**Kick-off: remote-controlled demolition robot**

Our customers are demolition contractors who strip out buildings from the inside. They run their own machines, pay for every repair and lose a day's work when one stops. They want a compact tracked demolition robot with a hydraulic breaker, worked by an operator who stands clear of falling material.

**Access.** It drives through a doorway 900 mm clear and breaks floors under 2.2 m of headroom. With breaker it weighs at most 1,400 kg, for the sake of old floors. It travels at 2.5 km/h or more and climbs a 20° ramp.

**Work.** From one stand it works all round, at least 3.3 m out from its centre and 3.8 m up. It carries tools up to 200 kg. With the usual 140 kg breaker on, it should hold a further 60 kg at the chisel's tip anywhere in its reach. That breaker takes 25 to 45 l/min at up to 150 bar. One person changes tools on site without lifting gear.

**Supply.** 15 kW from 400 V three-phase, through a five-pole 32 A IEC 60309 plug. No exhaust.

**Surroundings.** Concrete dust, slurry, rubble from above, constant hammering.

**Safety.** No single fault may defeat the stop function. A burst hose must not drop the boom or upset the machine.

**Upkeep.** A workshop fitter renews worn joints without cutting or welding.

**Business.** We plan 200 machines a year at a factory cost of at most €45,000 each. Processes and suppliers are open.

The designer's answer:

**A narrow machine with a long arm**

The doorway and the reach pull against each other. At full stretch the breaker and its adapter, 160 kg, hang about 3.05 m from the slew axis. On tracks 770 mm wide overall, that is 160 × 2.67 = 427 kg m beyond the track's edge. The other 1,055 kg give only 1,055 × 0.385 = 406 kg m back, even with the arms counted as if they stood on the axis. So the machine needs outriggers that fold inside its width.

Four legs swing down from two end beams and stow upright. Their feet stand 750 mm from the centre line at the rear. At the 1,400 kg limit with 60 kg on the tip, two legs may carry everything at the point of tipping: 7.2 kN each if they share it evenly. A 60 mm cylinder at 200 bar pushes 56 kN on a 77 mm lever. Over the foot's 520 mm that lifts 8.3 kN. With the boom over a corner one leg carries more than half; that load, and the pressure it locks into the cylinder, must be worked out.

**Only a small turret turns**

Slewing the whole upper body is the first alternative. Its tail would reach over 700 mm behind the axis and strike walls in a corridor. I slew only a turret, whose roof corners sweep about 365 mm, inside the body's half width. An oil swivel and a slip ring on the axis allow endless turning.

A 200 kg tool at 3.05 m has 1,860 kg m² of inertia. Reaching 36°/s in one second takes 1.2 kN m for the tool alone, and the drive gives 2.0. Its brake holds 550 × 93/17 = 3.0 kN m at the turret. The slew ring, motor and swivel are bought.

**Three arms for low rooms**

Two arms of 1.32 m would reach as far. But to break a floor 1.55 m out, their elbow would stand 2.0 m high, too close to a 2.2 m ceiling. With arms of 689, 1,158 and 798 mm, the first leans back, the second lies nearly level, and the highest joint is at about 1.3 m. Forward reach is 135 + 689 cos 39.5° + 1,158 + 798 + 1,107 = 3,730 mm.

Cylinder 2 runs from the turret to arm 2, past arm 1. With it locked, the outer boom tilts much less than arm 1, which helps an operator who steers by eye. Its stroke then can't limit arm 2, so a solid anvil in arm 2 meets wear-steel stops in arm 1 at both ends.

- **Cylinder 1** lifts by pulling: 70 mm bore and 32 mm rod give 61 kN at 200 bar. An estimate, still to be tested, asks 50 kN at full stretch. The rod's undercut, 21.6 mm across, sees 166 MPa at 61 kN.
- **Cylinder 2** gives 62 kN. Tool and tip load ask (160 × 2.39 + 60 × 3.06) × 9.81 / 0.162 = 34 kN with arm 2 level, and 42 kN at its upper stop, where the lever is 131 mm. The arms' weight has yet to be added.
- **Cylinder 3** gives 62 kN and needs (160 × 1.23 + 60 × 1.9) × 9.81 / 0.128 = 24 kN, again before the arm's weight.
- **Cylinder 4** pulls 37 kN. Through rocker and link that is 37 × 194/273 × 0.194 = 5 kN m with every lever at right angles, against 1.3 kN m.

The boom's most stressed barrel is cylinder 1's. Its 5 mm wall carries 196 MPa at the 280 bar of the port relief valves. Under the port seats 3.2 mm remain, at 306 MPa before the welded boss helps.

**Joints that wear in the right place**

The owner pays for worn bores, so the pins must not turn in the welded structure. Apart from the two hitch pins, which set screws hold, each 40 mm boom pin, hardened 42CrMo4, is locked at both ends by slit taper sleeves and turns only in pressed-in, greased bronze bushes. At 62 kN a cylinder's bush sees 62,000 / (40 × 40) = 39 MPa. The legs use the same joint at 25 mm, with bought self-lubricating bushes at the feet.

**Power between the tracks**

The tracks leave 410 mm between them. A cast-steel tub fills that gap and holds motor, pump and tank low down. The pump's 18 cm³ at 2,900 rpm gives 52 l/min. The breaker takes at most 45 × 150 / 600 = 11.3 kW of the motor's 15, before losses, and the pump's power limiter covers the rest of the range. A foam collar round the fan's cowl keeps the motor from breathing its own warm air. Holes in the floor let slurry out.

Each track drive gives 560 N m on a 149 mm sprocket radius, so the pair pulls 7.5 kN. A 20° ramp takes 4.7 kN at 1,400 kg, plus rolling drag.

**What 200 a year and €45,000 allow**

Injection moulds for body shells over 800 mm long would be spread over only 200 sets a year. The shells are therefore vacuum-formed ABS, 4 mm thick, trimmed on a router; the form asks for draft and rounded edges.

Arms, beams, legs and turret are mainly S355 plate, laser-cut, bent and welded, with no press tools; their pin bores are finished in line after welding. The base could be a weldment too. Sand casting brings its walls, rim and pads in one piece over one core. It asks for 1° of draft, walls of 12 mm and up, and stock on the rim and pads, which are then milled.

Sprockets are cut from wear plate, idlers cast in ductile iron, pins and cylinder parts turned. Barrels start as honed tube. Guards and saddles are clamped to them, because a weld there would pull the bore out of round.

Boom joints carry no position sensors. That saves cost and cables, but nothing then limits the load by reach. So the slew and the arms need angle sensors and the feet load sensors, to stop the boom before the machine tips, on legs or tracks, or cylinder 2 meets the hood.

**Changing a tool alone**

The adapter's long hooks pick the tool up by the tilt pin, so the boom does the lifting. A 1:10 wedge, driven with a hammer, draws both pins into their seats, and a spring clip keeps it. Flat-face couplings join the hoses.

**Hoses, cables and the stop**

Hoses for the outer boom and the tool run up the left side through one clamp on each of the first two arms and bow out round the joint between them. Leg hoses hang in loops inside the end beams, so nothing slides through a wall. The mains lead is gripped at the tip of a swinging rear arm and arches freely to a gland on the body.

The stop loop has two channels, each with its own relay in both control modules. Their contacts lie in series and alone feed the valves and the motor contactor.

**Building and servicing it**

The base comes first, then the power pack and tank, the decks with valves and cabinet, tracks, beams and legs, slew ring and turret. The three arms go on from the turret outward, then their cylinders, the hitch and the breaker. The turret valve and slew drive follow, and the covers close it. In service the turret is slewed to bring each outer ring screw under one plugged hole.

**Check against the brief**

- Doorway, 900 mm: met, 779 mm over the screw heads with legs stowed.
- Headroom, 2.2 m: met for floor work, highest joint about 1.3 m at 1.55 m out and 1.85 m at the nearest, about 1 m out.
- Mass, 1,400 kg: open until the ballast is sized. The budget is 1,145 kg; the pieces add up to about 1,215 kg without oil. To be weighed.
- Speed: met, 320°/s on a 936 mm sprocket pitch line is 3.0 km/h.
- Ramp: pull met; grip and balance to be tested with the ballast on.
- Reach: met, 3.7 m out and 4.4 m up; over the rear about 3.6 m out, where cylinder 2 must clear the hood.
- 200 kg tool: by estimate it just stands at full reach; to be tested.
- 60 kg at the tip: missed beyond about 3.1 m. The estimate at 3.7 m is 40 kg, or about 20 kg forward on ground so soft that only the middles of the feet bear. Only the operator guards these limits. Ballast at the rear must give this load and the 200 kg tool a margin at full reach; its mass has to be worked out within the 185 kg left for it and the oil.
- Breaker supply: flow met, 52 l/min for 45. Whether 15 kW is enough isn't shown: the losses in pump, valves and hoses have to be set against the 3.7 kW left.
- Mains supply: met, 27 A on a 32 A plug, no exhaust.
- Operator clear of falling material: worked by radio, with the receiver on board; its range is to be tried inside buildings.
- Tool change: met in layout; to be timed on site.
- Dust, slurry, rubble and hammering: to be tested, once the fatigue of welds, rod undercuts and port seats has been calculated.
- Single fault in the stop: covered by the two channels; to be tested by inserting faults.
- Burst hose: answered with burst valves, whose closing flows are still to be set and tested, on the legs' lifting ports and on both ports of each boom cylinder, since an arm or the tool that swings past its upright or hanging point loads the other port. A raised leg can still sink under its own weight if the hose at its other port bursts; that neither drops the boom nor upsets the machine.
- Joint repair: met for the pinned joints, whose bushes press out. Worn hook seats take a new adapter, which is bolted to the breaker.
- €45,000: not costed; every piece needs a price before release. Formed covers and plate weldments serve it; the changes asked for here add to it.

Other points stay open. With the boom low over the rear, cylinder 2 can touch the hood, and only the operator prevents it until the angle sensors are in. The leg cylinders' guide rings stand about 25 mm apart, middle to middle, at full stroke, where stroke/20 + bore/2 asks 43. Pistons, rods and barrels must be 18 mm longer and the cylinders' pins moved to suit: with the pins where they are, the legs would stop 9° short and widen the machine to about 890 mm. Arm 2's floor plate may reach about 380 MPa at its outer end if the slew stalls against a wall, above S355's yield. The anvil's ledge may see about 345 MPa when cylinder 2 stalls on it, above the 315 to 325 MPa at which S355 yields in so thick a block. Both parts are therefore cut from S690QL, which yields at 630 MPa or more; its welding has to be qualified. Both spots need strain gauges on the first machine.

**It can still tip over**

The model that follows lacks three changes called for above: the sensors, the ballast and the longer leg cylinders. Still to be worked out are the sensors' seats, cables and limits, the ballast's mass and place, and the leg cylinders' new pins. All three changes hold up its release, since each guards against a fall.

design.py (build123d, millimetres) builds the pieces and their assembly, and ends with product, the parts list, where each made piece names the folder of its shop programs. Part 1 of 6:

FILE: design.py
"""X forward, z up, the origin on the floor under the slew axis; the machine's right side is -y.
Boom pieces are drawn in their link's plane: x along the link, y up, z across."""
import math
from functools import cache

from build123d import *


# ---------------------------------------------------------------- sizes

WELD_GAP = 0.4  # on the diameter of a cut hole that takes a welded boss
RUN = 0.05  # running clearance, off the shaft
PRESS = 0.07  # interference of a pressed bush, whose bore closes in by as much
LIP = 0.18  # how far a seal's lip is squeezed, of its section
PITCH = {3: 0.5, 4: 0.7, 5: 0.8, 6: 1, 8: 1.25, 10: 1.5, 12: 1.75, 16: 2, 20: 2.5}  # ISO coarse threads
SAE_A, SAE_A_PILOT = 106.4, 82.55  # SAE A two-bolt flange: between its bolts, and the bore for its spigot
CLEAR = {3: 3.4, 4: 4.5, 5: 5.5, 6: 6.6, 8: 9, 10: 11, 12: 13.5, 16: 17.5, 20: 22}  # ISO 273 medium

# Tracks: 180 x 72 x 34 links
TRACK_W, TRACK_PITCH, TRACK_LINKS, TRACK_Y = 180, 72, 34, 295
BELT_IN, BELT_OUT, LUG_R, HORN_R = 143, 157, 175, 112
SPROCKET_TEETH, SPROCKET_T, SPROCKET_TIP = 13, 20, 158
SPROCKET_X, WHEEL_Z = -532, 250
WHEELBASE = (TRACK_LINKS - SPROCKET_TEETH) * TRACK_PITCH / 2
ROLLER_X, ROLLER_R = 341, 70  # along the track frame, from the sprocket
ROLLER_AT = (ROLLER_X, ROLLER_R - BELT_IN)
WHEEL_RIM = 24
ROLLER_HUB = dict(axle=25, bearing=52, width=15, half=26, boss=34)  # on two 6205-2RS
IDLER_HUB = dict(axle=30, bearing=72, width=19, half=29, boss=45)  # on two 6306-2RS, which take its tilt on a cross slope
FRAME_GAP, FRAME_INNER_T, FRAME_OUTER_T, FRAME_LID_T = 47, 20, 8, 6  # the inner plate alone carries the drive
FRAME_TOP, FRAME_BOTTOM, FRAME_REAR, FRAME_FRONT = 75, -55, 168, 700
FRAME_BOLTS = [(x, y) for x in (230, 457) for y in (-28, 48)]
FRAME_WALL_X, FORK_X, YOKE_X, FORK_T, FORK_HALF, FRAME_LID_END = 418, 522, 575, 15, 31, 640
IDLER_TRAVEL, IDLER_TAKE_UP = 40, 20
DRIVE_PILOT, DRUM_D, DRIVE_PCD, SPROCKET_PCD = 130, 150, 155, 178
TRACK_COVER_Y, TRACK_COVER_MID, TRACK_COVER_END = 372, 12, 800
TRACK_COVER_SCREWS = [(190, 40), (190, -16), (525, 12), (650, 12)]

# Base: a cast tub between the tracks
BASE_REAR, BASE_FRONT, BASE_BOTTOM, BASE_TOP = -755, 430, 195, 545
BASE_HALF, BASE_WALL, BASE_END_WALL, BASE_DRAFT = 168, 12, 14, 1
RIM_HALF, RIM_T, PAD_Y, PAD_W, PAD_TOP, PAD_LOW = 196, 18, 175, 56, 490, (408, 203, 203, 408)
END_PAD, END_PAD_W, END_PAD_LOW, RIM_STOCK, PAD_STOCK, END_STOCK = 5, 48, 316, 4, 2, 5.8
LIFT_HOLE, LIFT_AT = 25, (360, 445)
END_BOSS = 38  # the corners are cast so thick behind the end pads, and take the beams' bolts 1.6 diameters deep
BOW_RUN, BOW_RISE = 70, 95
FLOOR_DRAINS = [(-625, 0), (-260, 0), (-80, 0), (310, 0)]  # water and slurry run out; the first also reaches the tank's plug
PAD_X = (-570, SPROCKET_X + FRAME_BOLTS[0][0], SPROCKET_X + FRAME_BOLTS[2][0], 262)
SPACER_D, BEAM_SPACER, TRACK_SPACER = 36, 140, TRACK_Y + FRAME_GAP + FRAME_OUTER_T - PAD_Y
BEAM_SPACER_D, BEAM_SPIGOT, BOLT_WASHER_T = 45, (30, 4), 3  # each beam spacer stands in the base on a spigot, of this diameter and length
WING_Z, WING_T, WING_BOLT_Z, WING_REAR, WING_FRONT = 460, 4, 430, -650, 285
HOSE_HOLE, SIDE_HOLES, END_HOLE_Z = 50, [(x, 490) for x in (-690, -235, -150, 320)], 430
# Two clamps on the left wing hold the front legs' hoses down, 25 mm under the ring that the slew pinion and its guard sweep
WING_CLAMPS, WING_CLAMP_SIZE, WING_CLAMP_SCREWS = [(x, 256) for x in (-85, 45)], (30, 52, 94), [(0, -19), (0, 19)]
WING_CLAMP_WAYS = [(y, z) for z in (84, 70) for y in (-7, 7)]  # across the clamp, and above the wing
TRAVEL_HOLE, TRAVEL_AT, TRAVEL_WAYS = 40, (-355, 335), (8, -8)  # each track drive's two hoses leave the base here, well under the track's top run

# Outriggers, in their own plane: outward from the middle, and up
BEAM_X, BEAM_SPLAY = {"rear": -835, "front": 490}, {"rear": 0, "front": 8}
BEAM_HALF, BEAM_T, BEAM_TOP, BEAM_BOLT_Y = 55, 10, 548, 130
BEAM_BOLTS = [(y, z) for y in (-BEAM_BOLT_Y, BEAM_BOLT_Y) for z in (335, 405)]  # M20, class 10.9: they clamp bare steel at 170 kN each
BEAM_LID_SCREWS = [(y, z) for y in (-72, 72) for z in (345, 470)]
LEG_PIVOT, LEG_RAM_PIN, FOOT_PIN_Z = (230, 345), (170, 490), 55
LEG, LEG_EYE, LEG_TOE, LEG_HALF, LEG_T = 595, (515, -4), 4, 71, 6
LEG_ANGLE = math.degrees(math.asin((FOOT_PIN_Z - LEG_PIVOT[1]) / LEG))
LEG_KNEE, LEG_TIP, LEG_BACK_T = (250, 102), (585, 28), 5
LEG_PIN_D, LEG_BUSH_D, LEG_BOSS_D, LEG_HUB_D = 25, 30, 38, 56
LEG_PIVOT_HALF, FOOT_HALF, FOOT_LUG_T = 80, 47, 8
FOOT_HUB_HALF, FOOT_BUSH_D, FOOT_BUSH_L = FOOT_HALF - FOOT_LUG_T - 0.5, 28, 25  # the bushes
FOOT_W, FOOT_FLAT, FOOT_TURN, PAD_T, SHOE_T = 155, 62, 35, 12, 6
# The corners of the loops in which a leg's two hoses hang inside their beam: outward from the base's end, to the leg's side, and up
LEG_LOOPS = {"rear": ([(-48, 9, 439), (25, 8, 428), (45, 15, 401), (121, 57, 333), (111, 38, 490)], [(-59, 9, 421), (21, 7, 411), (61, 38, 343), (87, 106, 345), (65, 80, 489)]),
             "front": ([(-53, 9, 439), (47, 6, 412), (76, 5, 372), (45, 110, 324), (30, 71, 429)], [(-35, 9, 421), (27, 7, 405), (28, 37, 331), (92, 89, 354), (64, 89, 456)])}
LEG_HOSE_RUN = {"rear": [(-49, 24, 29), (-39, 30, 130)], "front": [(-53, 25, 16), (-39, 30, 130)]}  # the second hose goes on beside the barrel, in the cylinder's frame
SHIELD_TOP, SHIELD_HALF, SHIELD_END, SHIELD_SCREWS = 92, 72, 375, (62, 98)  # the upper saddle clears the cylinder's port

# Slew
DECK_T, DECK_HALF = 20, (225, 200)
DECK_BOLTS = [(x, y) for x in (-205, -165, 165, 205) for y in (-180, 180)]
BAY_LID_T, BAY_LID_BOLTS = 4, [(x, y) for x in (300, 405) for y in (-180, 180)]
RING_Z, RING_H, RING_STEP, RING_BORE, RING_RACE = BASE_TOP + DECK_T, 46, 10, 220, 288
GEAR_MODULE, RING_TEETH, PINION_TEETH, GEAR_FACE = 4, 93, 17, 35
RING_OUTER_PCD, RING_INNER_PCD, DOWEL_D, DOWEL_L = 322, 250, 10, 24
DOWEL_SLOT = (10.1, 14)  # each ring's second dowel stands in a radial slot of this width and length, which takes up the scatter of their distance
PINION_ANGLE, PINION_R = 120, GEAR_MODULE * (RING_TEETH + PINION_TEETH) / 2
TURRET_Z, TURRET_T, TURRET_R = RING_Z + RING_H + RING_STEP, 15, 312
TURRET_TOP = TURRET_Z + TURRET_T
CHEEK_IN, CHEEK_T, TURRET_SIDE = 70, 12, 289
CHEEK_WINDOWS, CHEEK_WINDOW_Z, CHEEK_WINDOW_R = {"Rear": (-68, 22), "Front": (42, 152)}, (10, 70), 16  # for the hoses: along x, and above the turret plate
SHIELD_T, SHIELD_SWEEP = 3, 69
ROOF_LINE, ROOF_T, RAIL_D, RAIL_Y = [(-255, 938), (-120, 1003), (222, 962)], 4, 20, 255
SIDE_SCREWS = [(24, 733), (24, 774), (24, 815)]
TURRET_VALVE_AT, LAMP_X, LAMP_Y = (-25, -205), 165, 200
TURRET_MODULE_AT, GREASE_PUMP_AT, ROOF_SCREWS = (50, 180), (96, -175), [(x, RAIL_Y - 34) for x in (95, 290)]

# Boom: pins in each link's own plane
J2, NOSE_PIN, HEEL_PIN = (135, 765), (268, 760), (-105, 744)
ARM1, ARM2, ARM3 = 689, 1158, 798
ARM1_ANGLE, ARM2_ANGLE, ARM3_ANGLE, TOOL_ANGLE = 114.5, 57.1, -4.6, -57.5
ARM1_LUG = (742, 117)
# Arm 1's box is shut at both ends, since slewing twists it: both webs are welded to its lower hub, and the front one is folded onto the back one under the stop plates
ARM1_SEAMS, ARM1_BACK_END, ARM1_BOX, ARM1_VENT = (-12, 25), (635, 41), (485, 69), 400  # the webs' angles on the hub; the box's length and depth along the back web
ARM2_ROD, ARM2_RAM = (243, -38), (462, -105)
# Cylinder 2 spans two joints, so its stroke alone can't end arm 2's swing: at both ends an anvil in its mouth meets two stop plates in arm 1
ARM2_RANGE, STOP_T, TONGUE_T, STOP_R, LEDGE_ANGLE, TONGUE_LOW = [-83, 30], 25, 20, (56, 90), -10, -52
ANVIL_X, ANVIL_TOP, ANVIL_NOTCH = (104, 140), 46, 14  # its face behind the ledge and its back, its top, and the radius at the ledge's root
ARM3_HEEL, ARM3_HORN, ARM3_ROCKER = (160, -134), (-4, 124), (697, -9)
ROCKER, ROCKER_ROD = 273, (187, 53)
HITCH_PIN, LINK, LINK_FLAT = (49, 188), 183, 28  # along the tool and across it
ARM1_HALF, ARM2_HALF, ARM3_HALF, ARM_T, WEB_T = 62, 55, 50, 8, 6
PIN_D, BUSH_D, BUSH_L, SEAL_W, HUB_D, BOSS_D, COLLAR_D = 40, 46, 40, 4, 70, 56, 78
EYE_HALF, SHORT_HALF, LONG_HALF, HITCH_HALF = 26, 70, 87, 109
CAP_D, CAP_T = 50, 8
# Expanding pins: each end bolt draws its cap onto a slit sleeve, which rides up the pin's taper and locks it in its boss
TAPER, TAPER_L, TAPER_TIP, DRAW = 10, {PIN_D: 14, LEG_PIN_D: 9}, 0.5, 1  # DRAW: a sleeve stands so far out of its boss, and the pin ends so far inside
# Their bolts are tightened to 60 N m on the boom and 18 N m on the legs
FORK_JOGGLE, WRIST_T, ROCKER_T, HITCH_T = (130, 190), 10, 15, 20
HITCH_SCREW_Z, HITCH_GROOVE = ARM2_HALF + HITCH_T / 2, PIN_D - 4
COUPLING_U, COUPLING_V, COUPLING_W = 752, (7, -37), 86
HOOD_SCREWS, FORK_HOLES, HITCH_LUG = [(720, 26), (895, 26)], [(152, 36), (272, 36)], (-14, 96)
# Hoses DN3, DN6, DN8 and DN12, and DN12 in spiral wrap
PILOT, THIN, HOSE, MAIN, WRAPPED = 8, 11, 13, 18, 22
# The boom's hoses run up its left side through a clamp on each arm. Between the clamps they bow out round arm 2's pin, a tenth longer than the stretched arm needs
KNEE_OUT, KNEE_BOW = 50, {THIN: 160, MAIN: 195}  # the corner of that bow: outside the pin, and from the boom's middle
CLAMP_AT, CLAMP_SIZE, CLAMP_PLATE_T, CLAMP_SCREWS = {"arm 1": (400, 0), "arm 2": (345, -4)}, (30, 104, 42), 10, [(0, -43), (0, 43)]
CLAMP_WAYS = [(y, 11, THIN) for y in range(-28, 29, 14)] + [(y, 30, MAIN) for y in (-12, 12)]  # across the clamp, above its plate, and the hose

# Adapter and breaker: along the tool from the tilt pin, across it, and sideways
ADAPTER_IN, ADAPTER_T, ADAPTER_A, FLANGE_T, FLANGE_B, FLANGE_HALF = 87, 20, 140, 20, (-105, 222), 125
TOOL_B, WEDGE_AT, WEDGE, WEDGE_TAPER, HOOK_PLAY = 100, (84, 62), (30, 15), 1 / 10, 0.4
WEDGE_DRIVE, WEDGE_STEP = 21, 6  # it can be driven so much further, and so draws 2.1 more; its clip holes also let it stand 12 short, 1.2 less
FLANGE_BOLTS = [(b, w) for b in (-86, -52, 200) for w in (-62, 62)]
CHISEL_D, CHISEL_TIP, CHISEL_STROKE, BREAKER_NOSE, BREAKER_END, BUSH_SEAT = 48, 1107, 20, 776, 825, (64, 730)

# Cylinders. bore, tube, rod, thread, stud: diameters; eye: its diameter, width, flat and pin; seal: its ISO 5597 groove over the rod's diameter, that groove's width, and its own;
BOOM_RAM = dict(bore=63, tube=75, rod=40, thread=66, stud=24, eye=(73, 50, 30, PIN_D), cap=10, tail=13, piston=36, gland=(9, 14, 14, 8), seal=(8, 6.3, 5.7))
LIFT_RAM = BOOM_RAM | dict(bore=70, tube=80, rod=32, thread=73, piston=46)  # cylinder 1 lifts by pulling
LEG_RAM = dict(bore=60, tube=70, rod=30, thread=64, stud=20, eye=(50, 40, 20, LEG_PIN_D), cap=8, tail=12, piston=20, gland=(7, 13, 12, 4), seal=(6, 5, 4.5))
LONG_STROKE, SHORT_STROKE, LEG_STROKE = 365, 330, 265
LONG_SHUT, SHORT_SHUT, LEG_SHUT, CAP_EXTRA = 545, 535, 385, 30
FINE, PORT_D, PORT_H, PORT_THREAD, PORT_BORE, SPOT_FACE = 1.5, 22, 14, 14, 6.5, 1.8  # ports ISO 9974-1 M14 x 1.5, for bonded seals on the boss's face
SPIGOT, WELD_V, WELD_ROOT = 3, 3, 0.5  # tube and cap are bevelled through the whole wall, and the cap's spigot backs the weld
GUARD_N, GUARD_W, GUARD_L, BRACKET_T = 44, 56, 415, 10
GUIDE_T, GUIDE_EAR, GUIDE_SCREW, BARREL_GUARD_L, BAND_W = 12, 12, -53, 395, 12

# Body covers
BODY_HALF, BODY_BOTTOM, BODY_REAR, BODY_SEAM, SKIN, SEAM = 385, 465, -712, -650, 4, 1
BODY_LEAN, BODY_CROWN, SHOULDER_R, WELL_R, WELL_Z = 2, 4, 32, 338, 680
BODY_LINE = [(-800, 400), (428, 400), (366, 600), (-398, 809, 1500), (-800, 809)]
HUMP_LINE = [(-800, 690), (-180, 690), (-568, 915, 40), (-800, 915)]
HUMP_FOOT, HUMP_LEAN, HUMP_IN = (275, 785), 24, 190
WAIST = [(BODY_SEAM, 615), (-464, 586, 60), (-414, 520, 12), (142, 520)]
NOSE_SEAM = [(142, 520), (180, 577, 60), (226, 596, 12)]
SCALLOP, SCALLOP_RAMP = [(-400, 545), (-44, 571, 8), (-22, 596, 8), (-400, 680)], 18
GRILLE = [(-112, 575, 40), (112, 575, 40), (176, 640, 40), (176, 845, 50), (-176, 845, 50), (-176, 640, 40)]
PANEL_SCREWS, NOSE_SCREWS, PANEL_SCREW_Z, WASHER_T = (-610, -250, 110), (168, 255), 482, 1.6
HATCH, LATCH_Y, LATCH_ANGLE, INSERT_D = (-100, 150, -55, 9), -292, 4, 8
HATCH_LAP, HATCH_PLAY = 4, 0.1  # how far the hatch laps its window, and room for the scatter of the formed skin
BULKHEAD_T, GRILLE_T, HOOD_Z, HOOD_T = 4, 2, 902, 2
HOOP_D, HOOP_Y, HOOP_TOP, HOOP_TAB_T = 28, 300, 955, 6
HOOP_BOLTS = [(-262, 530), (262, 530), (-50, 873), (50, 873)]
GRILLE_SCREWS = [(y, z) for y in (-189, 189) for z in (660, 790)]
LEAD_D, GROMMET_D, WIRE_HOLE, CABLE_ARM_X, CABLE_ARM_Z = 20, 12, (100, 875), -764, 852
LEAD_Z, LEAD_SLOT, LEAD_NOTCH = 924, (-594, 30), (26, 902)  # in its gland; the centre and width of the slot's end that takes it under the hood; half the rear cover's notch, and its floor
GLAND_NECK, GLAND_BODY = 10, 24  # a cable gland's lengths, behind its shoulder and ahead of it
GLAND_X, GLAND_PLATE_T, LEAD_WINDOW = -676, 4, (48, 36)  # the lead's gland stands well ahead of the arm's pivot, and the lead swings clear in a window of the hoop's head
GRILLE_PLATE_T, GRILLE_PLATE_SCREWS = 3, [(0, 700), (0, 745)]

# Power pack and electrics
MOTOR_X, MOTOR_H, MOTOR_SHAFT, MOUNT_H, BELL_L, PUMP_L = -32, 132, 80, 25, 138, 150  # IEC 132 frame, B34
MOTOR_Z = BASE_BOTTOM + BASE_WALL + MOUNT_H + MOTOR_H
MOTOR_FEET = [(MOTOR_X + x, y) for x in (89, 267) for y in (-108, 108)]
MOTOR_PCD, MOTOR_FOOT_T = 215, 14  # face flange FT215
COWL_R, COWL_START, FAN_BAFFLE_T = 126, 300, 20  # the fan's cowl: its radius, and where it begins, from the flange
AIR_SLOT, AIR_WEB, AIR_ROWS = (37, 6), 4, 3  # in the bay lid
TANK_X, TANK_HALF, TANK_BOTTOM, TANK_T, TANK_LID_T = (-660, -375), 144, 214, 2.5, 4
TANK_BOLTS = [(x, y) for x in (-672, -610, -400) for y in (-180, 180)]
FILTER_AT, BREATHER_AT, SENSOR_AT, DRAIN_AT, STAY_AT = (-490, 85), (-520, -92), (-460, -92), (-405, 45), (-445, 0)
TANK_COVER_AT, TANK_MOUTH, GASKET_T, BAFFLE = (-490, -92), (130, 90), 2, (-590, 480)  # the baffle: where it ends, and its top
SUCTION_Y, SUCTION_Z, SUCTION_D, SUCTION_BORE, TAIL_L, HOSE_WALL, ELBOW_R = -108, 250, 32, 28, 45, 5, 32
EARTH_AT = (-256, -180)
COOLER_Z, COOLER_FLANGE_T, COOLER_SCREWS = 720, 6.5, [(y, z) for y in (-183, 183) for z in (610, 835)]
CABINET_X, CABINET_Y, CABINET_H, CABINET_T = (-640, -310), (-360, -204), 240, 2.5
VALVE_AT, MODULE_AT, RADIO_AT, LINE_FILTER_AT = (-470, 282), (-120, -300), (-258, -320), (-20, 320)
ANTENNA_AT, ANTENNA_FEET, ANTENNA_FOOT_T = (-440, -305), [(0, -28), (0, 28)], 4  # on the cabinet's roof, above the steel round the receiver and under the plastic cover
MODULE, MODULE_WALL, MODULE_SOLE, MODULE_LID_T = (180, 128, 46), 8, 76, 3  # the sole: from the middle to the thick wall that it stands on
BOARD, BOARD_R, BOARD_T, BOARD_Z = (156, 104), 9, 1.6, 11
BOARD_SCREWS = [(x, y) for x in (-72, 72) for y in (-46, 46)]

S355, S235, CRMO, BRONZE, ABS = "structural steel S355", "mild steel S235", "alloy steel 42CrMo4", "phosphor bronze", "ABS"
ORANGE, GREY, BLACK, SILVER, YELLOW = "#ee5a10 paint", "#4b4e52 paint", "#1e1f21 paint", "#b4b7ba paint", "#f3cb08 paint"
ORANGE_ABS, GREY_ABS, BLACK_PLASTIC = "#ee5a10 plastic", "#4b4e52 plastic", "black plastic"


# ---------------------------------------------------------------- sketches and features

def sin(degrees):
    return math.sin(math.radians(degrees))


def cos(degrees):
    return math.cos(math.radians(degrees))


def tan(degrees):
    return math.tan(math.radians(degrees))


def polar(radius, angle, about=(0, 0)):
    return about[0] + radius * cos(angle), about[1] + radius * sin(angle)


def circle_of(diameter, count, first=0):
    return [polar(diameter / 2, first + 360 * k / count) for k in range(count)]


def heading(a, b):
    return math.degrees(math.atan2(b[1] - a[1], b[0] - a[0]))


def on_link(origin, angle, at):
    return polar(at[1], angle + 90, polar(at[0], angle, origin))


def belt(circles):
    """The face inside a line drawn anticlockwise round circles (x, y, radius); a negative radius is a hollow, none a sharp corner."""
    circles = [(*c, 0)[:3] for c in circles]
    ways = [heading(a, b) + math.degrees(math.asin((a[2] - b[2]) / math.dist(a[:2], b[:2]))) for a, b in zip(circles, circles[1:] + circles[:1])]
    edges = []
    for k, (*centre, r) in enumerate(circles):
        *ahead, r_ahead = circles[(k + 1) % len(circles)]
        turn = (ways[k] - ways[k - 1]) % 360 - (360 if r < 0 else 0)
        if r:
            edges.append(Edge.make_three_point_arc(*(polar(r, ways[k - 1] + turn * f - 90, centre) for f in (0, 0.5, 1))))
        edges.append(Edge.make_line(polar(r, ways[k] - 90, centre), polar(r_ahead, ways[k] - 90, ahead)))
    return Face(Wire(edges))


def turn_at(a, b, c):
    return (heading(b, c) - heading(a, b) + 180) % 360 - 180


def rounded(corners):
    """The face inside corners (x, y), or (x, y, radius) where they are rounded."""
    corners = list(corners)
    if sum(turn_at(corners[k - 2], corners[k - 1], corners[k]) for k in range(len(corners))) < 0:
        corners.reverse()
    circles = []
    for a, b, c in zip(corners[-1:] + corners, corners, corners[1:] + corners[:1]):
        turn = turn_at(a, b, c)
        r = math.copysign((*b, 0)[2], turn)
        circles.append((*polar(r / cos(turn / 2), heading(a, b) + turn / 2 + 90, b), r))
    return belt(circles)


def oblong(x0, x1, y0, y1, r=0):
    return rounded([(x0, y0, r), (x1, y0, r), (x1, y1, r), (x0, y1, r)])


def disc(diameter, at=(0, 0)):
    return Face(Wire.make_circle(diameter / 2, Plane((*at, 0))))


def slot(a, b, width):
    return belt([(*a, width / 2), (*b, width / 2)])


def hexagon(flats):
    return rounded(circle_of(flats / cos(30), 6))


def shifted(line, by, closed=False):
    """A line of corners moved to its left; a rounded corner keeps its centre."""
    out = []
    for k, b in enumerate(line):
        a, c = line[k - 1], line[(k + 1) % len(line)]
        first, last = k == 0 and not closed, k == len(line) - 1 and not closed
        turn = 0 if first or last else turn_at(a, b, c)
        point = polar(by / cos(turn / 2), (heading(b, c) if first else heading(a, b)) + turn / 2 + 90, b)
        out.append((*point, b[2] - by * math.copysign(1, turn)) if len(b) > 2 else point)
    return out


def strip(line, t, r):
    """The section of a folded sheet that lies to the left of a line; r is the inner radius of its bends."""
    bends = [(*b, r + t * (turn_at(a, b, c) > 0)) for a, b, c in zip(line, line[1:], line[2:])]
    face = [line[0], *bends, line[-1]]
    return rounded(face + shifted(face, t)[::-1])


def level(z):
    return Plane.XY.offset(z)


def across(y):
    """The upright plane at y, seen from the right side: its x is x, its y is z."""
    return Plane.XZ.offset(-y)


def ahead(x):
    """The upright plane at x, seen from the front: its x is y, its y is z."""
    return Plane.YZ.offset(x)


def pad(face, start, end, on=Plane.XY, mode=Mode.ADD):
    """Extrudes a sketch from start to end along the plane's normal."""
    extrude(on.offset(start) * face, end - start, dir=on.z_dir, mode=mode)


def pocket(face, start=-500, end=500, on=Plane.XY):
    pad(face, start, end, on, Mode.SUBTRACT)


def holes(diameter, spots, start=-500, end=500, on=Plane.XY):
    extrude([on.offset(start) * disc(diameter, at) for at in spots], end - start, dir=on.z_dir, mode=Mode.SUBTRACT)


def turned(profile, on=Plane.XY, mode=Mode.ADD):
    """Revolves a profile of (radius, height) about the plane's normal."""
    revolve(on.location * (Plane.XZ * rounded(profile)), Axis(on.origin, on.z_dir), mode=mode)


def tapped(d, depth, spots, on):
    """Blind threads into the face that the plane lies on; the tap drill goes three pitches deeper."""
    r, deep = (d - PITCH[d]) / 2, depth + 3 * PITCH[d]
    for at in spots:
        turned([(0, 0), (d / 2, 0), (d / 2, -depth), (r, -depth), (r, -deep), (0, -deep - r / tan(59))], on.shift_origin(on.from_local_coords(at)), Mode.SUBTRACT)


def sleeve(bore, outside, start, end, lead=0.5):
    """The profile of a bush with a lead-in on all four edges."""
    a, b = bore / 2, outside / 2
    return [(a + lead, start), (b - lead, start), (b, start + lead), (b, end - lead), (b - lead, end), (a + lead, end), (a, end - lead), (a, start + lead)]


def flange(a, b, t, r, angle, corners, on=Plane.XY):
    """Folds a flange down from the edge a to b of a sheet that lies on the plane, to the edge's left. corners: its outline, along the edge and outward."""
    edge = Plane(on.from_local_coords(a), on.from_local_coords(b) - on.from_local_coords(a), on.z_dir)
    hinge = Axis(edge.from_local_coords((0, 0, -r)), -edge.x_dir)
    revolve(edge.location * (Plane.XZ * oblong(0, math.dist(a, b), 0, t)), hinge, angle)
    face = Plane(edge.location * Pos(0, 0, -r) * Rot(-angle, 0, 0) * Pos(0, 0, r))
    pad(rounded(corners), 0, t, face)
    return face


def gear(teeth, backlash, root_radius=0):
    """An involute spur gear of the slew module, 20 degrees, with a tooth on the x axis."""
    pitch = GEAR_MODULE * teeth / 2
    base, root, tip = pitch * cos(20), pitch - 1.25 * GEAR_MODULE, pitch + GEAR_MODULE
    involute = lambda r: math.degrees(math.tan(a := math.acos(min(base / r, 1))) - a)
    half = lambda r: 90 / teeth - math.degrees(backlash / 2 / pitch) + involute(pitch) - involute(r)
    radii = [root + (tip - root) * f for f in (0, 0.15, 0.3, 0.45, 0.6, 0.8, 1)]
    edges = []
    for k in range(teeth):
        at = 360 * k / teeth
        rising, falling = [polar(r, at - half(r)) for r in radii], [polar(r, at + half(r)) for r in radii[::-1]]
        edges += [Edge.make_spline([Vector(p) for p in rising]), Edge.make_line(rising[-1], falling[0]), Edge.make_spline([Vector(p) for p in falling]),
                  Edge.make_line(falling[-1], polar(root, at + 360 / teeth - half(root)))]
    face = Face(Wire(edges))
    return face.fillet_2d(root_radius, [v for v in face.vertices() if math.hypot(v.X, v.Y) < root + 0.1]) if root_radius else face


PIECES = {}


def made(name, material, finish, **more):
    """Lists a piece that the shop makes."""
    PIECES[name] = {"folder": name.lower().replace(" ", "_"), "material": material, "finish": finish, **more}
    return cache


def bought(name, what, finish, grams=None, **more):
    """Lists a standard part or a unit that is sold as such."""
    PIECES[name] = {"bought": what, "finish": finish, **({"grams": grams} if grams else {}), **more}
    return cache


def thread(d, start, end, male=False, pitch=None):
    return {"male": male, "d": d, "pitch": pitch or PITCH[d], "from": list(start), "to": list(end)}


def threads(d, spots, start, end, on=Plane.XY):
    return [thread(d, on.from_local_coords((*at, start)), on.from_local_coords((*at, end))) for at in spots]


def mirrored(piece, about=Plane.XZ):
    with BuildPart() as p:
        add(mirror(piece, about, mode=Mode.PRIVATE))
    return p.part


# ---------------------------------------------------------------- screws

@cache
def make_cap_screw(d, length):  # ISO 4762
    head, key = {3: (5.5, 2.5), 4: (7, 3), 5: (8.5, 4), 6: (10, 5), 8: (13, 6), 10: (16, 8), 12: (18, 10), 16: (24, 14)}[d]
    with BuildPart() as p:
        turned([(0, -length), (d / 2 - 0.4, -length), (d / 2, 0.4 - length), (d / 2, 0), (head / 2, 0), (head / 2, 0.9 * d), (head / 2 - 0.1 * d, d), (0, d)])
        pocket(hexagon(key), 0.45 * d, d)
    return p.part


@cache
def make_bolt(d, length):  # ISO 4017
    flats, head = {6: (10, 4), 8: (13, 5.3), 10: (16, 6.4), 12: (18, 7.5), 16: (24, 10), 20: (30, 12.5)}[d]
    with BuildPart() as p:
        turned([(0, -length), (d / 2 - 0.6, -length), (d / 2, 0.6 - length), (d / 2, 0), (0, 0)])
        pad(hexagon(flats), 0, head)
    return p.part


@cache
def make_button_screw(d, length):  # ISO 7380
    head, high, key = {5: (9.5, 2.75, 3), 6: (10.5, 3.3, 4), 8: (14, 4.4, 5)}[d]
    with BuildPart() as p:
        turned([(0, -length), (d / 2 - 0.6, -length), (d / 2, 0.6 - length), (d / 2, 0), (head / 2, 0), (head / 2, 0.15 * high), (0.38 * head, 0.8 * high, high), (0.24 * head, high), (0, high)])
        pocket(hexagon(key), 0.35 * high, high)
    return p.part


@cache
def make_set_screw(d, length):  # ISO 4026
    with BuildPart() as p:
        turned([(0, -length), (0.35 * d, -length), (d / 2, 0.15 * d - length), (d / 2, 0), (0, 0)])
        pocket(hexagon(d / 2), -0.4 * d, 0)
    return p.part


def weld_nut(d, flats, high):
    with BuildPart() as p:
        pad(hexagon(flats) - disc(d), 0, high)
    return p.part


@bought("Weld nut M5", "hexagon weld nut DIN 929 M5", "steel", 2, threads=[thread(5, (0, 0, 0), (0, 0, 4))])
def make_weld_nut_m5():
    return weld_nut(5, 10, 4)


@bought("Weld nut M6", "hexagon weld nut DIN 929 M6", "steel", 3, threads=[thread(6, (0, 0, 0), (0, 0, 5))])
def make_weld_nut_m6():
    return weld_nut(6, 11, 5)


@bought("Weld nut M8", "hexagon weld nut DIN 929 M8", "steel", 5, threads=[thread(8, (0, 0, 0), (0, 0, 6.5))])
def make_weld_nut_m8():
    return weld_nut(8, 14, 6.5)


@bought("Weld stud", "weld stud ISO 13918 PT M8 x 16", "steel", 6, threads=[thread(8, (0, 0, 0), (0, 0, 16), True)])
def make_weld_stud():
    with BuildPart() as p:
        turned([(0, 0), (4, 0), (4, 15.4), (3.4, 16), (0, 16)])
    return p.part


def lock_nut(d, flats, high, whole):
    with BuildPart() as p:
        pad(hexagon(flats), 0, high)
        turned([(0, high), (0.47 * flats, high), (0.4 * flats, whole), (0, whole)])
        holes(d, [(0, 0)])
    return p.part


@bought("Lock nut M6", "ISO7040 M6", "zinc steel")
def make_lock_nut_m6():
    return lock_nut(6, 10, 5.2, 7)


@bought("Lock nut M8", "ISO7040 M8", "zinc steel")
def make_lock_nut_m8():
    return lock_nut(8, 13, 6.8, 9.2)


@bought("Lock nut M10", "ISO7040 M10", "zinc steel")
def make_lock_nut_m10():
    return lock_nut(10, 16, 8.4, 11.4)


@bought("Lock nut M12", "ISO7040 M12", "zinc steel")
def make_lock_nut_m12():
    return lock_nut(12, 18, 10.8, 14.4)


# Every screw without a lock nut is ordered with a dry nylon patch, which holds without preload and doesn't craze the ABS covers; the pistons and their nuts are set in strong thread locker
PATCH = " with nylon patch DIN 267-28"
SCREWS = {"Cap screw": "ISO4762", "Bolt": "ISO4017", "Button screw": "ISO7380", "Set screw": "ISO4026"}


# ---------------------------------------------------------------- pins, bushes and bosses

def taper_radius(d, along):
    """The radius of an expanding pin's taper, at a distance from its sleeve's thin end."""
    return d / 2 - TAPER_TIP - along * tan(TAPER)


def pin(d, half, screw):
    """An expanding pin for bosses that end half from its middle."""
    r, end, tip = (d - RUN) / 2, half - DRAW, half + DRAW - TAPER_L[d]
    start, nose = tip - (r - taper_radius(d, 0)) / tan(TAPER), taper_radius(d, end - tip)
    with BuildPart() as p:
        turned([(0, -end), (nose, -end), (r, -start), (r, start), (nose, end), (0, end)])
        for face in (level(end), -level(-end)):
            tapped(screw, 2 * screw - 2, [(0, 0)], face)
    return p.part


def taper_sleeve(d):
    length = TAPER_L[d]
    with BuildPart() as p:
        turned([(taper_radius(d, 0), -length), (d / 2, -length), (d / 2, 0), (taper_radius(d, length), 0)])
        pocket(oblong(0, d, -0.75, 0.75))
    return p.part


def bush(bore, outside, length, lead=0.5):
    with BuildPart() as p:
        turned(sleeve(bore, outside, 0, length, lead))
    return p.part


def bearing_bush(bore, outside, length):
    """A bush as turned, before it is pressed in; a groove round it leads the grease to a cross hole."""
    with BuildPart() as p:
        add(bush(bore + PRESS, outside + PRESS, length))
        pocket(disc(2 * outside) - disc(outside - 1), length / 2 - 3, length / 2 + 3)
        holes(4, [(0, length / 2)], 0, outside, Plane.YZ)
    return p.part


def ring(bore, outside, width):
    with BuildPart() as p:
        turned([(bore / 2, 0), (outside / 2, 0), (outside / 2, width), (bore / 2, width)])
    return p.part


# Sections of seals: across from the heel to the face that they run on, and along
U_RING = [(0, 0), (0.3, 0), (0.5, 0.4), (0.7, 0), (1, 0), (1 + LIP, 0.25), (1 + LIP, 0.5), (1, 1), (0, 1)]  # holds the pressure that enters its mouth
CROWNED = [(0, 0), (0.8, 0), (1 + LIP, 0.3), (1 + LIP, 0.7), (0.8, 1), (0, 1)]  # the same from either side
SCRAPER = [(0, 0), (0.7, 0), (0.7, 0.3), (1 + LIP, 0.85), (1 + LIP, 1), (0.85, 1), (0.3, 0.4), (0.2, 0.4), (0.2, 1), (0, 1)]  # a steel case, and a lip that points outward


def lip_seal(heel, face, width, section=U_RING):
    """A seal as moulded, between two diameters: its lip stands into the face that it runs on."""
    with BuildPart() as p:
        turned([((heel + (face - heel) * u) / 2, width * v) for u, v in section])
    return p.part


def pin_cap(d, t, screw):
    with BuildPart() as p:
        turned([(CLEAR[screw] / 2, 0), (d / 2, 0), (d / 2, t - 2), (d / 2 - 2, t), (d / 2 - 6, t), (d / 2 - 8, t - 2), (CLEAR[screw] / 2, t - 2)])
    return p.part


def boss(inner, plate, end):
    """A flanged boss for a boom pin. Its collar lies on the plate's outer face; all three are measured from the boom's middle."""
    collar, r = min(plate + 6, end), BOSS_D / 2
    neck = [(r, collar), (r, end - 1), (r - 1, end)] if end > collar else []
    with BuildPart() as p:
        turned([(PIN_D / 2 + 1, inner), (r - 1, inner), (r, inner + 1), (r, plate), (COLLAR_D / 2, plate), (COLLAR_D / 2, collar - 2), (COLLAR_D / 2 - 2, collar),
                *neck, (PIN_D / 2 + 1, end), (PIN_D / 2, end - 1), (PIN_D / 2, inner + 1)])
    return p.part


def hub(half, flat=None):
    """A pivot tube for two bushes, with a grease nipple between them."""
    with BuildPart() as p:
        turned(sleeve(BUSH_D, HUB_D, -half, half, 1))
        holes(6, [(0, 0)], 0, HUB_D, Plane.YZ)
        if flat:
            pocket(oblong(-HUB_D, -flat, -HUB_D, HUB_D))
    return p.part


@made("Long pin", CRMO, "steel")
def make_long_pin():
    return pin(PIN_D, LONG_HALF, 12)


@made("Short pin", CRMO, "steel")
def make_short_pin():
    return pin(PIN_D, SHORT_HALF, 12)


@made("Horn pin", CRMO, "steel")
def make_horn_pin():
    return pin(PIN_D, ARM2_HALF, 12)


@bought("Taper sleeve", "slit taper sleeve 40 x 14 for an expanding pin", "zinc steel", 19)
def make_taper_sleeve():
    return taper_sleeve(PIN_D)


@made("Hitch pin", CRMO, "steel")
def make_hitch_pin():
    r = (PIN_D - RUN) / 2
    with BuildPart() as p:
        turned([(0, -HITCH_HALF), (r - 1, -HITCH_HALF), (r, 1 - HITCH_HALF), (r, HITCH_HALF - 1), (r - 1, HITCH_HALF), (0, HITCH_HALF)])
        for z in (-HITCH_SCREW_Z, HITCH_SCREW_Z):  # the set screws stand in these grooves
            pocket(disc(2 * PIN_D) - disc(HITCH_GROOVE), z - 5.5, z + 5.5)
    return p.part


@made("Pin cap", CRMO, "blackened steel")
def make_pin_cap():
    return pin_cap(CAP_D, CAP_T, 12)


@made("Boom bush", BRONZE, "bronze")
def make_boom_bush():
    return bearing_bush(PIN_D, BUSH_D, BUSH_L)


@bought("Dirt seal", "pin seal 40 x 46 x 4, NBR", "black rubber", 4, material="rubber NBR")
def make_dirt_seal():
    return lip_seal(BUSH_D, PIN_D, SEAL_W)


@bought("Grease nipple", "grease nipple DIN 71412 A M6", "zinc steel", 4, threads=[thread(6, (0, 0, 0), (0, 0, -6), True)])
def make_grease_nipple():
    with BuildPart() as p:
        turned([(0, -6), (3, -6), (3, 0), (2, 0), (2, 6), (3.2, 7.5), (2, 10), (0, 10)])
        pad(hexagon(7), 0, 3)
    return p.part


@made("Wide hub", S355, ORANGE)
def make_wide_hub():
    return hub(CHEEK_IN - 1)


@made("Narrow hub", S355, ORANGE)
def make_narrow_hub():
    return hub(ARM2_HALF - 1)


@made("Turret boss", S355, ORANGE)
def make_turret_boss():
    return boss(EYE_HALF, CHEEK_IN + CHEEK_T, LONG_HALF)


@made("Fork boss", S355, ORANGE)
def make_fork_boss():
    return boss(CHEEK_IN, CHEEK_IN + CHEEK_T, LONG_HALF)


@made("Lug boss", S355, ORANGE)
def make_lug_boss():
    return boss(EYE_HALF, ARM1_HALF, SHORT_HALF)


@made("Rod boss", S355, ORANGE)
def make_rod_boss():
    return boss(EYE_HALF, ARM2_HALF + CHEEK_T, SHORT_HALF)


@made("Belly boss", S355, ORANGE)
def make_belly_boss():
    return boss(EYE_HALF, ARM2_HALF, SHORT_HALF)


@made("Wrist boss", S355, ORANGE)
def make_wrist_boss():
    return boss(ARM2_HALF, ARM2_HALF + WRIST_T, SHORT_HALF)


@made("Heel boss", S355, ORANGE)
def make_heel_boss():
    return boss(EYE_HALF, ARM3_HALF, SHORT_HALF)


@made("Horn boss", S355, ORANGE)
def make_horn_boss():
    return boss(EYE_HALF, ARM3_HALF, ARM2_HALF)


# ---------------------------------------------------------------- arms

def web(line, half, *windows, vent=None):
    """A plate that closes an arm's box between its sides. windows: (from, to, width) for hoses, on its first panel; vent: how far along it a shut box breathes."""
    with BuildPart() as p:
        pad(strip(line, WEB_T, 3 * WEB_T), ARM_T - half, half - ARM_T)
        face = Plane((*line[0], 0), (*polar(1, heading(*line[:2])), 0), (*polar(1, heading(*line[:2]) + 90), 0))
        for start, end, width in windows:
            pocket(oblong(start, end, -width / 2, width / 2, 20), -1, WEB_T + 1, face)
        if vent:
            holes(WEB_T, [(vent, 0)], -1, WEB_T + 1, face)
    return p.part


@made("Arm 1 side", S355, ORANGE)
def make_arm_1_side():
    with BuildPart() as p:
        pad(belt([(0, 0, 46), (230, 38, 100), (ARM1, 0, 58), (*ARM1_LUG, 48), (560, 180, -122), (200, 335, -300)]), 0, ARM_T)
        holes(HUB_D + WELD_GAP, [(0, 0), (ARM1, 0)])
        holes(BOSS_D + WELD_GAP, [ARM1_LUG])
    return p.part

ARM1_FRONT_SEAM, ARM1_BACK_SEAM = (polar(HUB_D / 2, angle) for angle in ARM1_SEAMS)  # each web's inner edge bears on the hub, and its square end leaves a V for the weld


@made("Arm 1 front", S355, ORANGE)
def make_arm_1_front():
    """It is set back, clear of cylinder 2's burst valves."""
    (length, depth), slope = ARM1_BOX, heading(ARM1_BACK_SEAM, ARM1_BACK_END)
    fold, tip = (on_link(ARM1_BACK_SEAM, slope, (length, v)) for v in (-depth, 0))
    lean = heading(ARM1_FRONT_SEAM, fold) + math.degrees(math.asin(WEB_T / math.dist(ARM1_FRONT_SEAM, fold)))
    return web([polar(WEB_T, lean - 90, ARM1_FRONT_SEAM), fold, tip], ARM1_HALF, vent=ARM1_VENT)


@made("Arm 1 back", S355, ORANGE)
def make_arm_1_back():
    return web([ARM1_BACK_SEAM, ARM1_BACK_END], ARM1_HALF)


def from_arm_2(swing, at):
    """A point of arm 2 as arm 1 sees it from their pin, with arm 2 swung so far."""
    return on_link((0, 0), ARM2_ANGLE - ARM1_ANGLE + swing, at)


@made("Arm 1 stop", "wear steel 450 HB", ORANGE)
def make_arm_1_stop():
    """Its beak takes the anvil's ledge when arm 2 is stretched, and its heel the anvil's underside when it is folded."""
    (folded, stretched), (hub_r, tip_r) = ARM2_RANGE, STOP_R
    beak = [(0, 0), from_arm_2(stretched, polar(hub_r - 1, LEDGE_ANGLE - 18)), (*from_arm_2(stretched, polar(hub_r + 1, LEDGE_ANGLE)), 8),
            (*from_arm_2(stretched, polar(tip_r, LEDGE_ANGLE)), 3), (*from_arm_2(0, (84, 50)), 6), from_arm_2(0, (10, 50))]
    heel = [(0, 0), (0, 37), (-135, 27, 12), (-152, -22, 6), from_arm_2(folded, (128, TONGUE_LOW)), (*from_arm_2(folded, (hub_r + 2, TONGUE_LOW)), 5), from_arm_2(folded, (hub_r - 4, 0))]
    with BuildPart() as p:
        pad(disc(2 * hub_r) + rounded(beak) + rounded(heel), 0, STOP_T)
        holes(HUB_D + WELD_GAP, [(0, 0)])
    return p.part


ANVIL_BEVEL = [(FORK_JOGGLE[0] - 5, CHEEK_IN), (ANVIL_X[1], CHEEK_IN - 2.5)]  # the ears' ends follow the forks into their joggle


def anvil_outline():
    inner, (front, rear) = STOP_R[0] + 12, ANVIL_X
    return rounded([(*polar(inner, LEDGE_ANGLE), 2), (inner, TONGUE_LOW, 8), (rear, TONGUE_LOW), (rear, ANVIL_TOP), (front, ANVIL_TOP), (front, front * tan(LEDGE_ANGLE), ANVIL_NOTCH)])


def anvil_ear():
    """Its sloping underside clears arm 1's side when the arm is folded."""
    front, rear = ANVIL_X
    return rounded([(front, ANVIL_TOP), (front, 2), (rear, -34, 5), (rear, ANVIL_TOP)])


@made("Arm 2 anvil", "structural steel S690QL", ORANGE)
def make_arm_2_anvil():
    """It fills the arm's mouth from side to side, and is welded to the tongues and, by its ears, to both forks."""
    with BuildPart() as p:
        pad(anvil_outline(), ARM_T - ARM2_HALF, ARM2_HALF - ARM_T)
        pad(anvil_ear(), -CHEEK_IN, CHEEK_IN)
        for s in (1, -1):
            pocket(rounded([(x, s * z) for x, z in (*ANVIL_BEVEL, (ANVIL_X[1], CHEEK_IN))]), -100, 100, Plane.XZ)
    return p.part


@made("Arm 2 tongue", S355, ORANGE)
def make_arm_2_tongue():
    with BuildPart() as p:
        pad(rounded([(ANVIL_X[1], TONGUE_LOW), (196, TONGUE_LOW, 30), (222, -74, 20), (280, -74, 30), (280, -6, 10), (208, -2, 10), (200, 38, 10), (ANVIL_X[1], 38)]), 0, TONGUE_T)
        holes(BOSS_D + WELD_GAP, [ARM2_ROD])
    return p.part


@made("Arm 2 side", S355, ORANGE)
def make_arm_2_side():
    with BuildPart() as p:
        pad(belt([(192, -58, 12), (*ARM2_RAM, 58), (700, -150, -104), (1020, -16, 30), (1058, 42, 10), (150, 42, 10)]), 0, ARM_T)
        holes(BOSS_D + WELD_GAP, [ARM2_ROD, ARM2_RAM])
        pocket(slot((430, 10), (545, 10), 40))
        holes(8, HOOD_SCREWS)
    return p.part


@made("Arm 2 top", S355, ORANGE)
def make_arm_2_top():
    return web([(145, 43), (1062, 43)], ARM2_HALF)


@made("Arm 2 floor", "structural steel S690QL", ORANGE)
def make_arm_2_floor():
    return web([(215, 3), (720, -38), (1040, -38)], ARM2_HALF, (380, 465, 44))  # the window only passes cylinder 3's hoses, since the floor carries the arm's twist


@made("Arm 2 right fork", S355, ORANGE)
def make_arm_2_right_fork():
    start, end = FORK_JOGGLE  # the joggle lies square to the arm
    with BuildPart() as p:
        pad(strip([(-60, CHEEK_IN), (start, CHEEK_IN), (end, ARM2_HALF), (300, ARM2_HALF)], CHEEK_T, 3 * CHEEK_T), -100, 100, Plane.XZ)
        pad(belt([(0, 0, 52), (196, -62, -10), (*ARM2_ROD, 41), (276, 40, 12)]), 0, 100, mode=Mode.INTERSECT)
        holes(BOSS_D + WELD_GAP, [(0, 0), ARM2_ROD])
        pocket(rounded([(208, 40, 6), (208, 2, 6), (256, 40, 6)]))  # the window and the hole beside it keep clear of the bends
        slope = heading((start, CHEEK_IN), (end, ARM2_HALF))
        holes(8, [(FORK_HOLES[0][0] - start, FORK_HOLES[0][1])], on=Plane((start, 0, CHEEK_IN), (cos(slope), 0, sin(slope)), (-sin(slope), 0, cos(slope))))
        holes(8, FORK_HOLES[1:])
    return p.part


@made("Arm 2 left fork", S355, ORANGE)
def make_arm_2_left_fork():
    return mirrored(make_arm_2_right_fork(), Plane.XY)


@made("Arm 2 wrist plate", S355, ORANGE)
def make_arm_2_wrist_plate():
    with BuildPart() as p:
        pad(belt([(945, -30, 10), (ARM2, 0, 46), (945, 34, 10)]), 0, WRIST_T)
        holes(BOSS_D + WELD_GAP, [(ARM2, 0)])
        pocket(oblong(965, 1035, -14, 18, 8))
    return p.part


@made("Coupling hood", S235, GREY)
def make_coupling_hood():
    half = (HOOD_SCREWS[1][0] - HOOD_SCREWS[0][0]) / 2
    with BuildPart() as p:
        pad(strip([(-14, 0), (28, 0), (28, 56), (11, 73)], 3, 3), -half - 26, half + 26, Plane.YZ)
        holes(CLEAR[8], [(-half, 0), (half, 0)], -1, 4)
    return p.part


def clamp_outline():
    return oblong(-CLAMP_SIZE[0] / 2, CLAMP_SIZE[0] / 2, -CLAMP_SIZE[1] / 2, CLAMP_SIZE[1] / 2, 4)


@made("Clamp plate", S355, ORANGE)
def make_clamp_plate():
    with BuildPart() as p:
        pad(clamp_outline(), 0, CLAMP_PLATE_T)
        holes(8, CLAMP_SCREWS)
    return p.part


@bought("Hose clamp", "stacked multi-line hose clamp, PP, for five hoses of 11 and two of 18", BLACK_PLASTIC, 110)
def make_hose_clamp():
    with BuildPart() as p:
        pad(clamp_outline(), 0, CLAMP_SIZE[2])
        holes(CLEAR[8], CLAMP_SCREWS)
        for y, z, d in CLAMP_WAYS:
            holes(d, [(y, z)], on=Plane.YZ)
    return p.part


@made("Coupling bracket", S235, GREY)
def make_coupling_bracket():
    with BuildPart() as p:
        pad(oblong(0, 56, -62, 26, 6) - oblong(0, 4, 11, 26), 0, 6)
        holes(22.4, [(COUPLING_W - ARM2_HALF, v) for v in COUPLING_V])
    return p.part


@bought("Hose coupling", "flat-face bulkhead coupling ISO 16028 size 12, M22 x 1.5, with hose ends", "zinc steel", 700, threads=[thread(22, (0, 0, 0), (0, 0, -20), True, FINE)])
def make_hose_coupling():
    with BuildPart() as p:
        turned([(0, -95), (10, -95), (10, -55), (7, -52), (7, -40), (11, -40), (11, 0), (14, 0), (14, 30), (18, 32), (18, 80), (14, 82), (14, 125), (8, 128), (8, 140), (11, 142), (11, 185), (0, 185)])
        pad(hexagon(30), 0, 14)
        pad(hexagon(27), 100, 120)
    return p.part


@bought("Bulkhead nut", "thin lock nut DIN 80705 M22 x 1.5", "zinc steel", 25, threads=[thread(22, (0, 0, 0), (0, 0, 8), pitch=FINE)])
def make_bulkhead_nut():
    with BuildPart() as p:
        pad(hexagon(30), 0, 8)
        holes(22, [(0, 0)])
    return p.part


@made("Arm 3 side", S355, ORANGE)
def make_arm_3_side():
    with BuildPart() as p:
        pad(belt([(0, 0, 48), (10, -135, -78), (*ARM3_HEEL, 44), (345, -148, -100), (ARM3_ROCKER[0], -6, 48), (ARM3, 0, 44), (215, 135, -90), (62, 82, 48), (*ARM3_HORN, 42)]), 0, ARM_T)
        holes(HUB_D + WELD_GAP, [(0, 0), ARM3_ROCKER, (ARM3, 0)])
        holes(BOSS_D + WELD_GAP, [ARM3_HEEL, ARM3_HORN])
    return p.part


@made("Arm 3 top", S355, ORANGE)
def make_arm_3_top():
    return web([(45, 26), (660, 26)], ARM3_HALF, (270, 400, 44))


@made("Arm 3 floor", S355, ORANGE)
def make_arm_3_floor():
    return web([(45, -44), (660, -44)], ARM3_HALF)


def set_screw_plane(x, y, angle, z):
    return Plane((x, y, z), (0, 0, 1), (*polar(1, angle), 0))


@made("Rocker", S355, ORANGE)
def make_rocker():
    with BuildPart() as p:
        pad(belt([(0, 0, 41), (125, -80, -102), (ROCKER, 0, 41), (135, -42, 150)]), 0, ROCKER_T)
        holes(PIN_D, [(0, 0), ROCKER_ROD, (ROCKER, 0)])
    return p.part


@made("Link hub", S355, ORANGE)
def make_link_hub():
    return hub(ARM2_HALF - 1, LINK_FLAT)


@made("Link bar", S355, ORANGE)
def make_link_bar():
    with BuildPart() as p:
        pad(oblong(-20, 20, -40, 40, 6), LINK_FLAT, LINK - LINK_FLAT, Plane.YZ)
        pocket(oblong(-16, 16, -36, 36, 2), on=Plane.YZ)
    return p.part


def guard_channel(half, top, drop, start, end):
    """One stage of the telescoping guard over cylinder 4; it runs along z, and x is up."""
    pad(strip([(drop, -half), (top, -half), (top, half), (drop, half)], 3, 4.5), start, end)


@made("Outer guard", S355, GREY)
def make_outer_guard():
    with BuildPart() as p:
        guard_channel(59, GUARD_N + 11, -44, -62, 457)
        pocket(rounded([(-22, 460), (-22, 75, 30), (-43, 25, 40), (-43, -62, 36), (0, -62), (0, -70), (-60, -70), (-60, 460)]), on=Plane.XZ)
        holes(PIN_D + WELD_GAP, [(0, 0)], on=Plane.XZ)
        holes(CLEAR[6], [(y, SADDLE_Z) for y in SADDLE_SCREWS], 0, 100, Plane.YZ)
        holes(18, [(0, 0)], 0, 100, Plane.YZ)  # reaches the eye's grease nipple
    return p.part


@made("Middle guard", S355, GREY)
def make_middle_guard():
    with BuildPart() as p:
        guard_channel(54, GUARD_N + 6, -20, -440, -150)
    return p.part


@made("Inner guard", S355, GREY)
def make_inner_guard():
    with BuildPart() as p:
        guard_channel(50.5, GUARD_N + 3, -18, -190, -24)
        pocket(rounded([(-20, -46), (33, -46, 4), (33, -16), (-20, -16)]), on=Plane.XZ)
        holes(CLEAR[6], [(y, BRACKET_Z) for y in BRACKET_SCREWS], 0, 100, Plane.YZ)
    return p.part


@made("Guard washer", "steel C45", GREY)
def make_guard_washer():
    """The outer guard swings on its spigot, which passes the bolt's pull on to the pin's sleeve."""
    bore, spigot, neck, long = CLEAR[12] / 2, PIN_D / 2 - 0.1, 4.5, SHORT_HALF - ARM2_HALF
    with BuildPart() as p:
        turned([(bore, 0), (spigot - 0.5, 0), (spigot, 0.5), (spigot, neck), (34, neck), (34, long - 1), (33, long), (bore, long)])
    return p.part


# ---------------------------------------------------------------- hitch, adapter and breaker

HITCH_ANGLE = heading((0, 0), HITCH_PIN)
HITCH_SCREWS = [(0, 0, HITCH_ANGLE + 90), (*HITCH_PIN, HITCH_ANGLE + 90)]
HITCH_END_R = 36


WEDGE_END = ADAPTER_IN + ADAPTER_T
LINCH_WIRE, LINCH_HOLE, LINCH_IN = 3.2, 3.5, 8  # LINCH_IN: from the wedge's back to its row of holes
WEDGE_HOLES = [(WEDGE[0] / 2 - LINCH_IN, -WEDGE_END - 1.8 + WEDGE_STEP * k) for k in (0, -2, -1, 1, 2, 3)]  # the pin takes the one nearest to the hook


def wedge_slope(at):
    """Where the wedge's sloping edge lies, at a distance from its middle toward its head."""
    return -WEDGE[0] / 2 - at * WEDGE_TAPER


def wedge_window(at, relief):
    """The wedge's back bears on the cheeks and its slope on the hooks, and so it draws the hooks onto the pins."""
    return Pos(*WEDGE_AT) * oblong(wedge_slope(at), WEDGE[0] / 2 + relief, -WEDGE[1] / 2 - 0.5, WEDGE[1] / 2 + 0.5)


@made("Hitch cheek", S355, BLACK)
def make_hitch_cheek():
    with BuildPart() as p:
        pad(belt([(0, 0, HITCH_END_R), (84, 62, 29), (*HITCH_PIN, HITCH_END_R), (-20, 142, -16), (*HITCH_LUG, 18), (-42, 60, -16)]), 0, HITCH_T)
        holes(PIN_D, [(0, 0), HITCH_PIN])
        holes(10, [HITCH_LUG])
        pocket(wedge_window(WEDGE_END, 0))
        for at in HITCH_SCREWS:
            holes(10, [(0, 0)], 0, HITCH_END_R + 1, set_screw_plane(*at, HITCH_T / 2))
    return p.part


@made("Hitch collar", S355, BLACK)
def make_hitch_collar():
    return bush(PIN_D, BOSS_D, ADAPTER_IN - ARM2_HALF - HITCH_T - 0.5, 1)  # four of them centre the adapter's hooks


@made("Hitch tie", S355, BLACK)
def make_hitch_tie():
    with BuildPart() as p:
        pad(oblong(-24, 24, -ARM2_HALF, ARM2_HALF), 0, 12)
    return p.part


@made("Wedge", "wear steel 450 HB", "zinc steel")
def make_wedge():
    back, tip, neck, head = WEDGE[0] / 2, -WEDGE_END - 26, WEDGE_END + WEDGE_DRIVE, WEDGE_END + WEDGE_DRIVE + 14
    with BuildPart() as p:
        pad(rounded([(wedge_slope(tip), tip, 4), (back, tip, 4), (back, neck), (back + 10, neck), (back + 10, head, 4), (wedge_slope(head), head, 4)]), 0, WEDGE[1])
        holes(LINCH_HOLE, WEDGE_HOLES)
    return p.part


@bought("Linch pin", "R-clip DIN 11024 3.2", "zinc steel", 10, material="spring steel", flexible=True)
def make_linch_pin():
    """Its straight leg goes through the wedge, and its waved leg snaps round the wedge's back and presses on it."""
    bow, bend = LINCH_IN + LINCH_WIRE / 2 - 0.2, 4
    tips = [(0, -38), (16, -34)]
    outline = belt([*tips, (bow + 1, -WEDGE[1] - 8, -bend), (bow - bend, -WEDGE[1], bend), (bow - bend, 0, bend), (bow + 1, 8, -bend), (10, 23, 10)])
    path = Plane.XZ * Wire(outline.edges().sort_by(Axis.Y)[1:])
    with BuildPart() as p:
        sweep(Plane(path @ 0, z_dir=path % 0) * disc(LINCH_WIRE), path)
    return p.part


def adapter_hook(bears_at):
    """The long hook picks the tool up by the tilt pin; both pins then slide on into their seats."""
    seat = -(PIN_D - RUN) / 2 - HOOK_PLAY
    with BuildPart() as p:
        pad(belt([(ADAPTER_A, -58), (ADAPTER_A, 204), (55, 200, 36), (24, 204, 8), (HITCH_PIN[0] - HOOK_PLAY, HITCH_PIN[1], seat), (-1, 114, -62), (-HOOK_PLAY, 0, seat),
                  (-31, -16, 4), (-62, -2, -22), (-90, 40, 11), (-36, 12, 70), (14, 6, 88)]), 0, ADAPTER_T)
        pocket(wedge_window(bears_at, 3))
        pocket(rounded([(98, 116, 4), (120, 108, 4), (120, 178, 4), (106, 172, 4)]))
    return p.part


@made("Right hook", S355, GREY)
def make_right_hook():
    return adapter_hook(-ADAPTER_IN)


@made("Left hook", S355, GREY)
def make_left_hook():
    return adapter_hook(WEDGE_END)


@made("Adapter plate", S355, GREY)
def make_adapter_plate():
    with BuildPart() as p:
        pad(oblong(*FLANGE_B, -FLANGE_HALF, FLANGE_HALF, 20), 0, FLANGE_T)
        holes(16, FLANGE_BOLTS)
    return p.part


BREAKER = "hydraulic breaker SB 152, a percussion cylinder for 25-45 l/min at 150 bar"
BREAKER_A = ADAPTER_A + FLANGE_T
# Sections of its body: along the tool, from and to across it, half its width, corner radius
BREAKER_ROWS = [(185, -8, 178, 62, 30), (260, 10, 172, 64, 34), (420, 16, 170, 62, 38), (520, 30, 166, 58, 38), (620, 38, 160, 56, 34), (716, 36, 158, 58, 26)]
BREAKER_PORTS = [Plane((228, b, s * 118), z_dir=(-0.6, 0, s * 0.8)) for b, s in ((142, 1), (100, 1), (100, -1))]
ACCUMULATOR, ACCUMULATOR_SCREWS = Plane((313, -4, 0), (1, 0, 0), (0, -1, 0)), circle_of(140, 10)
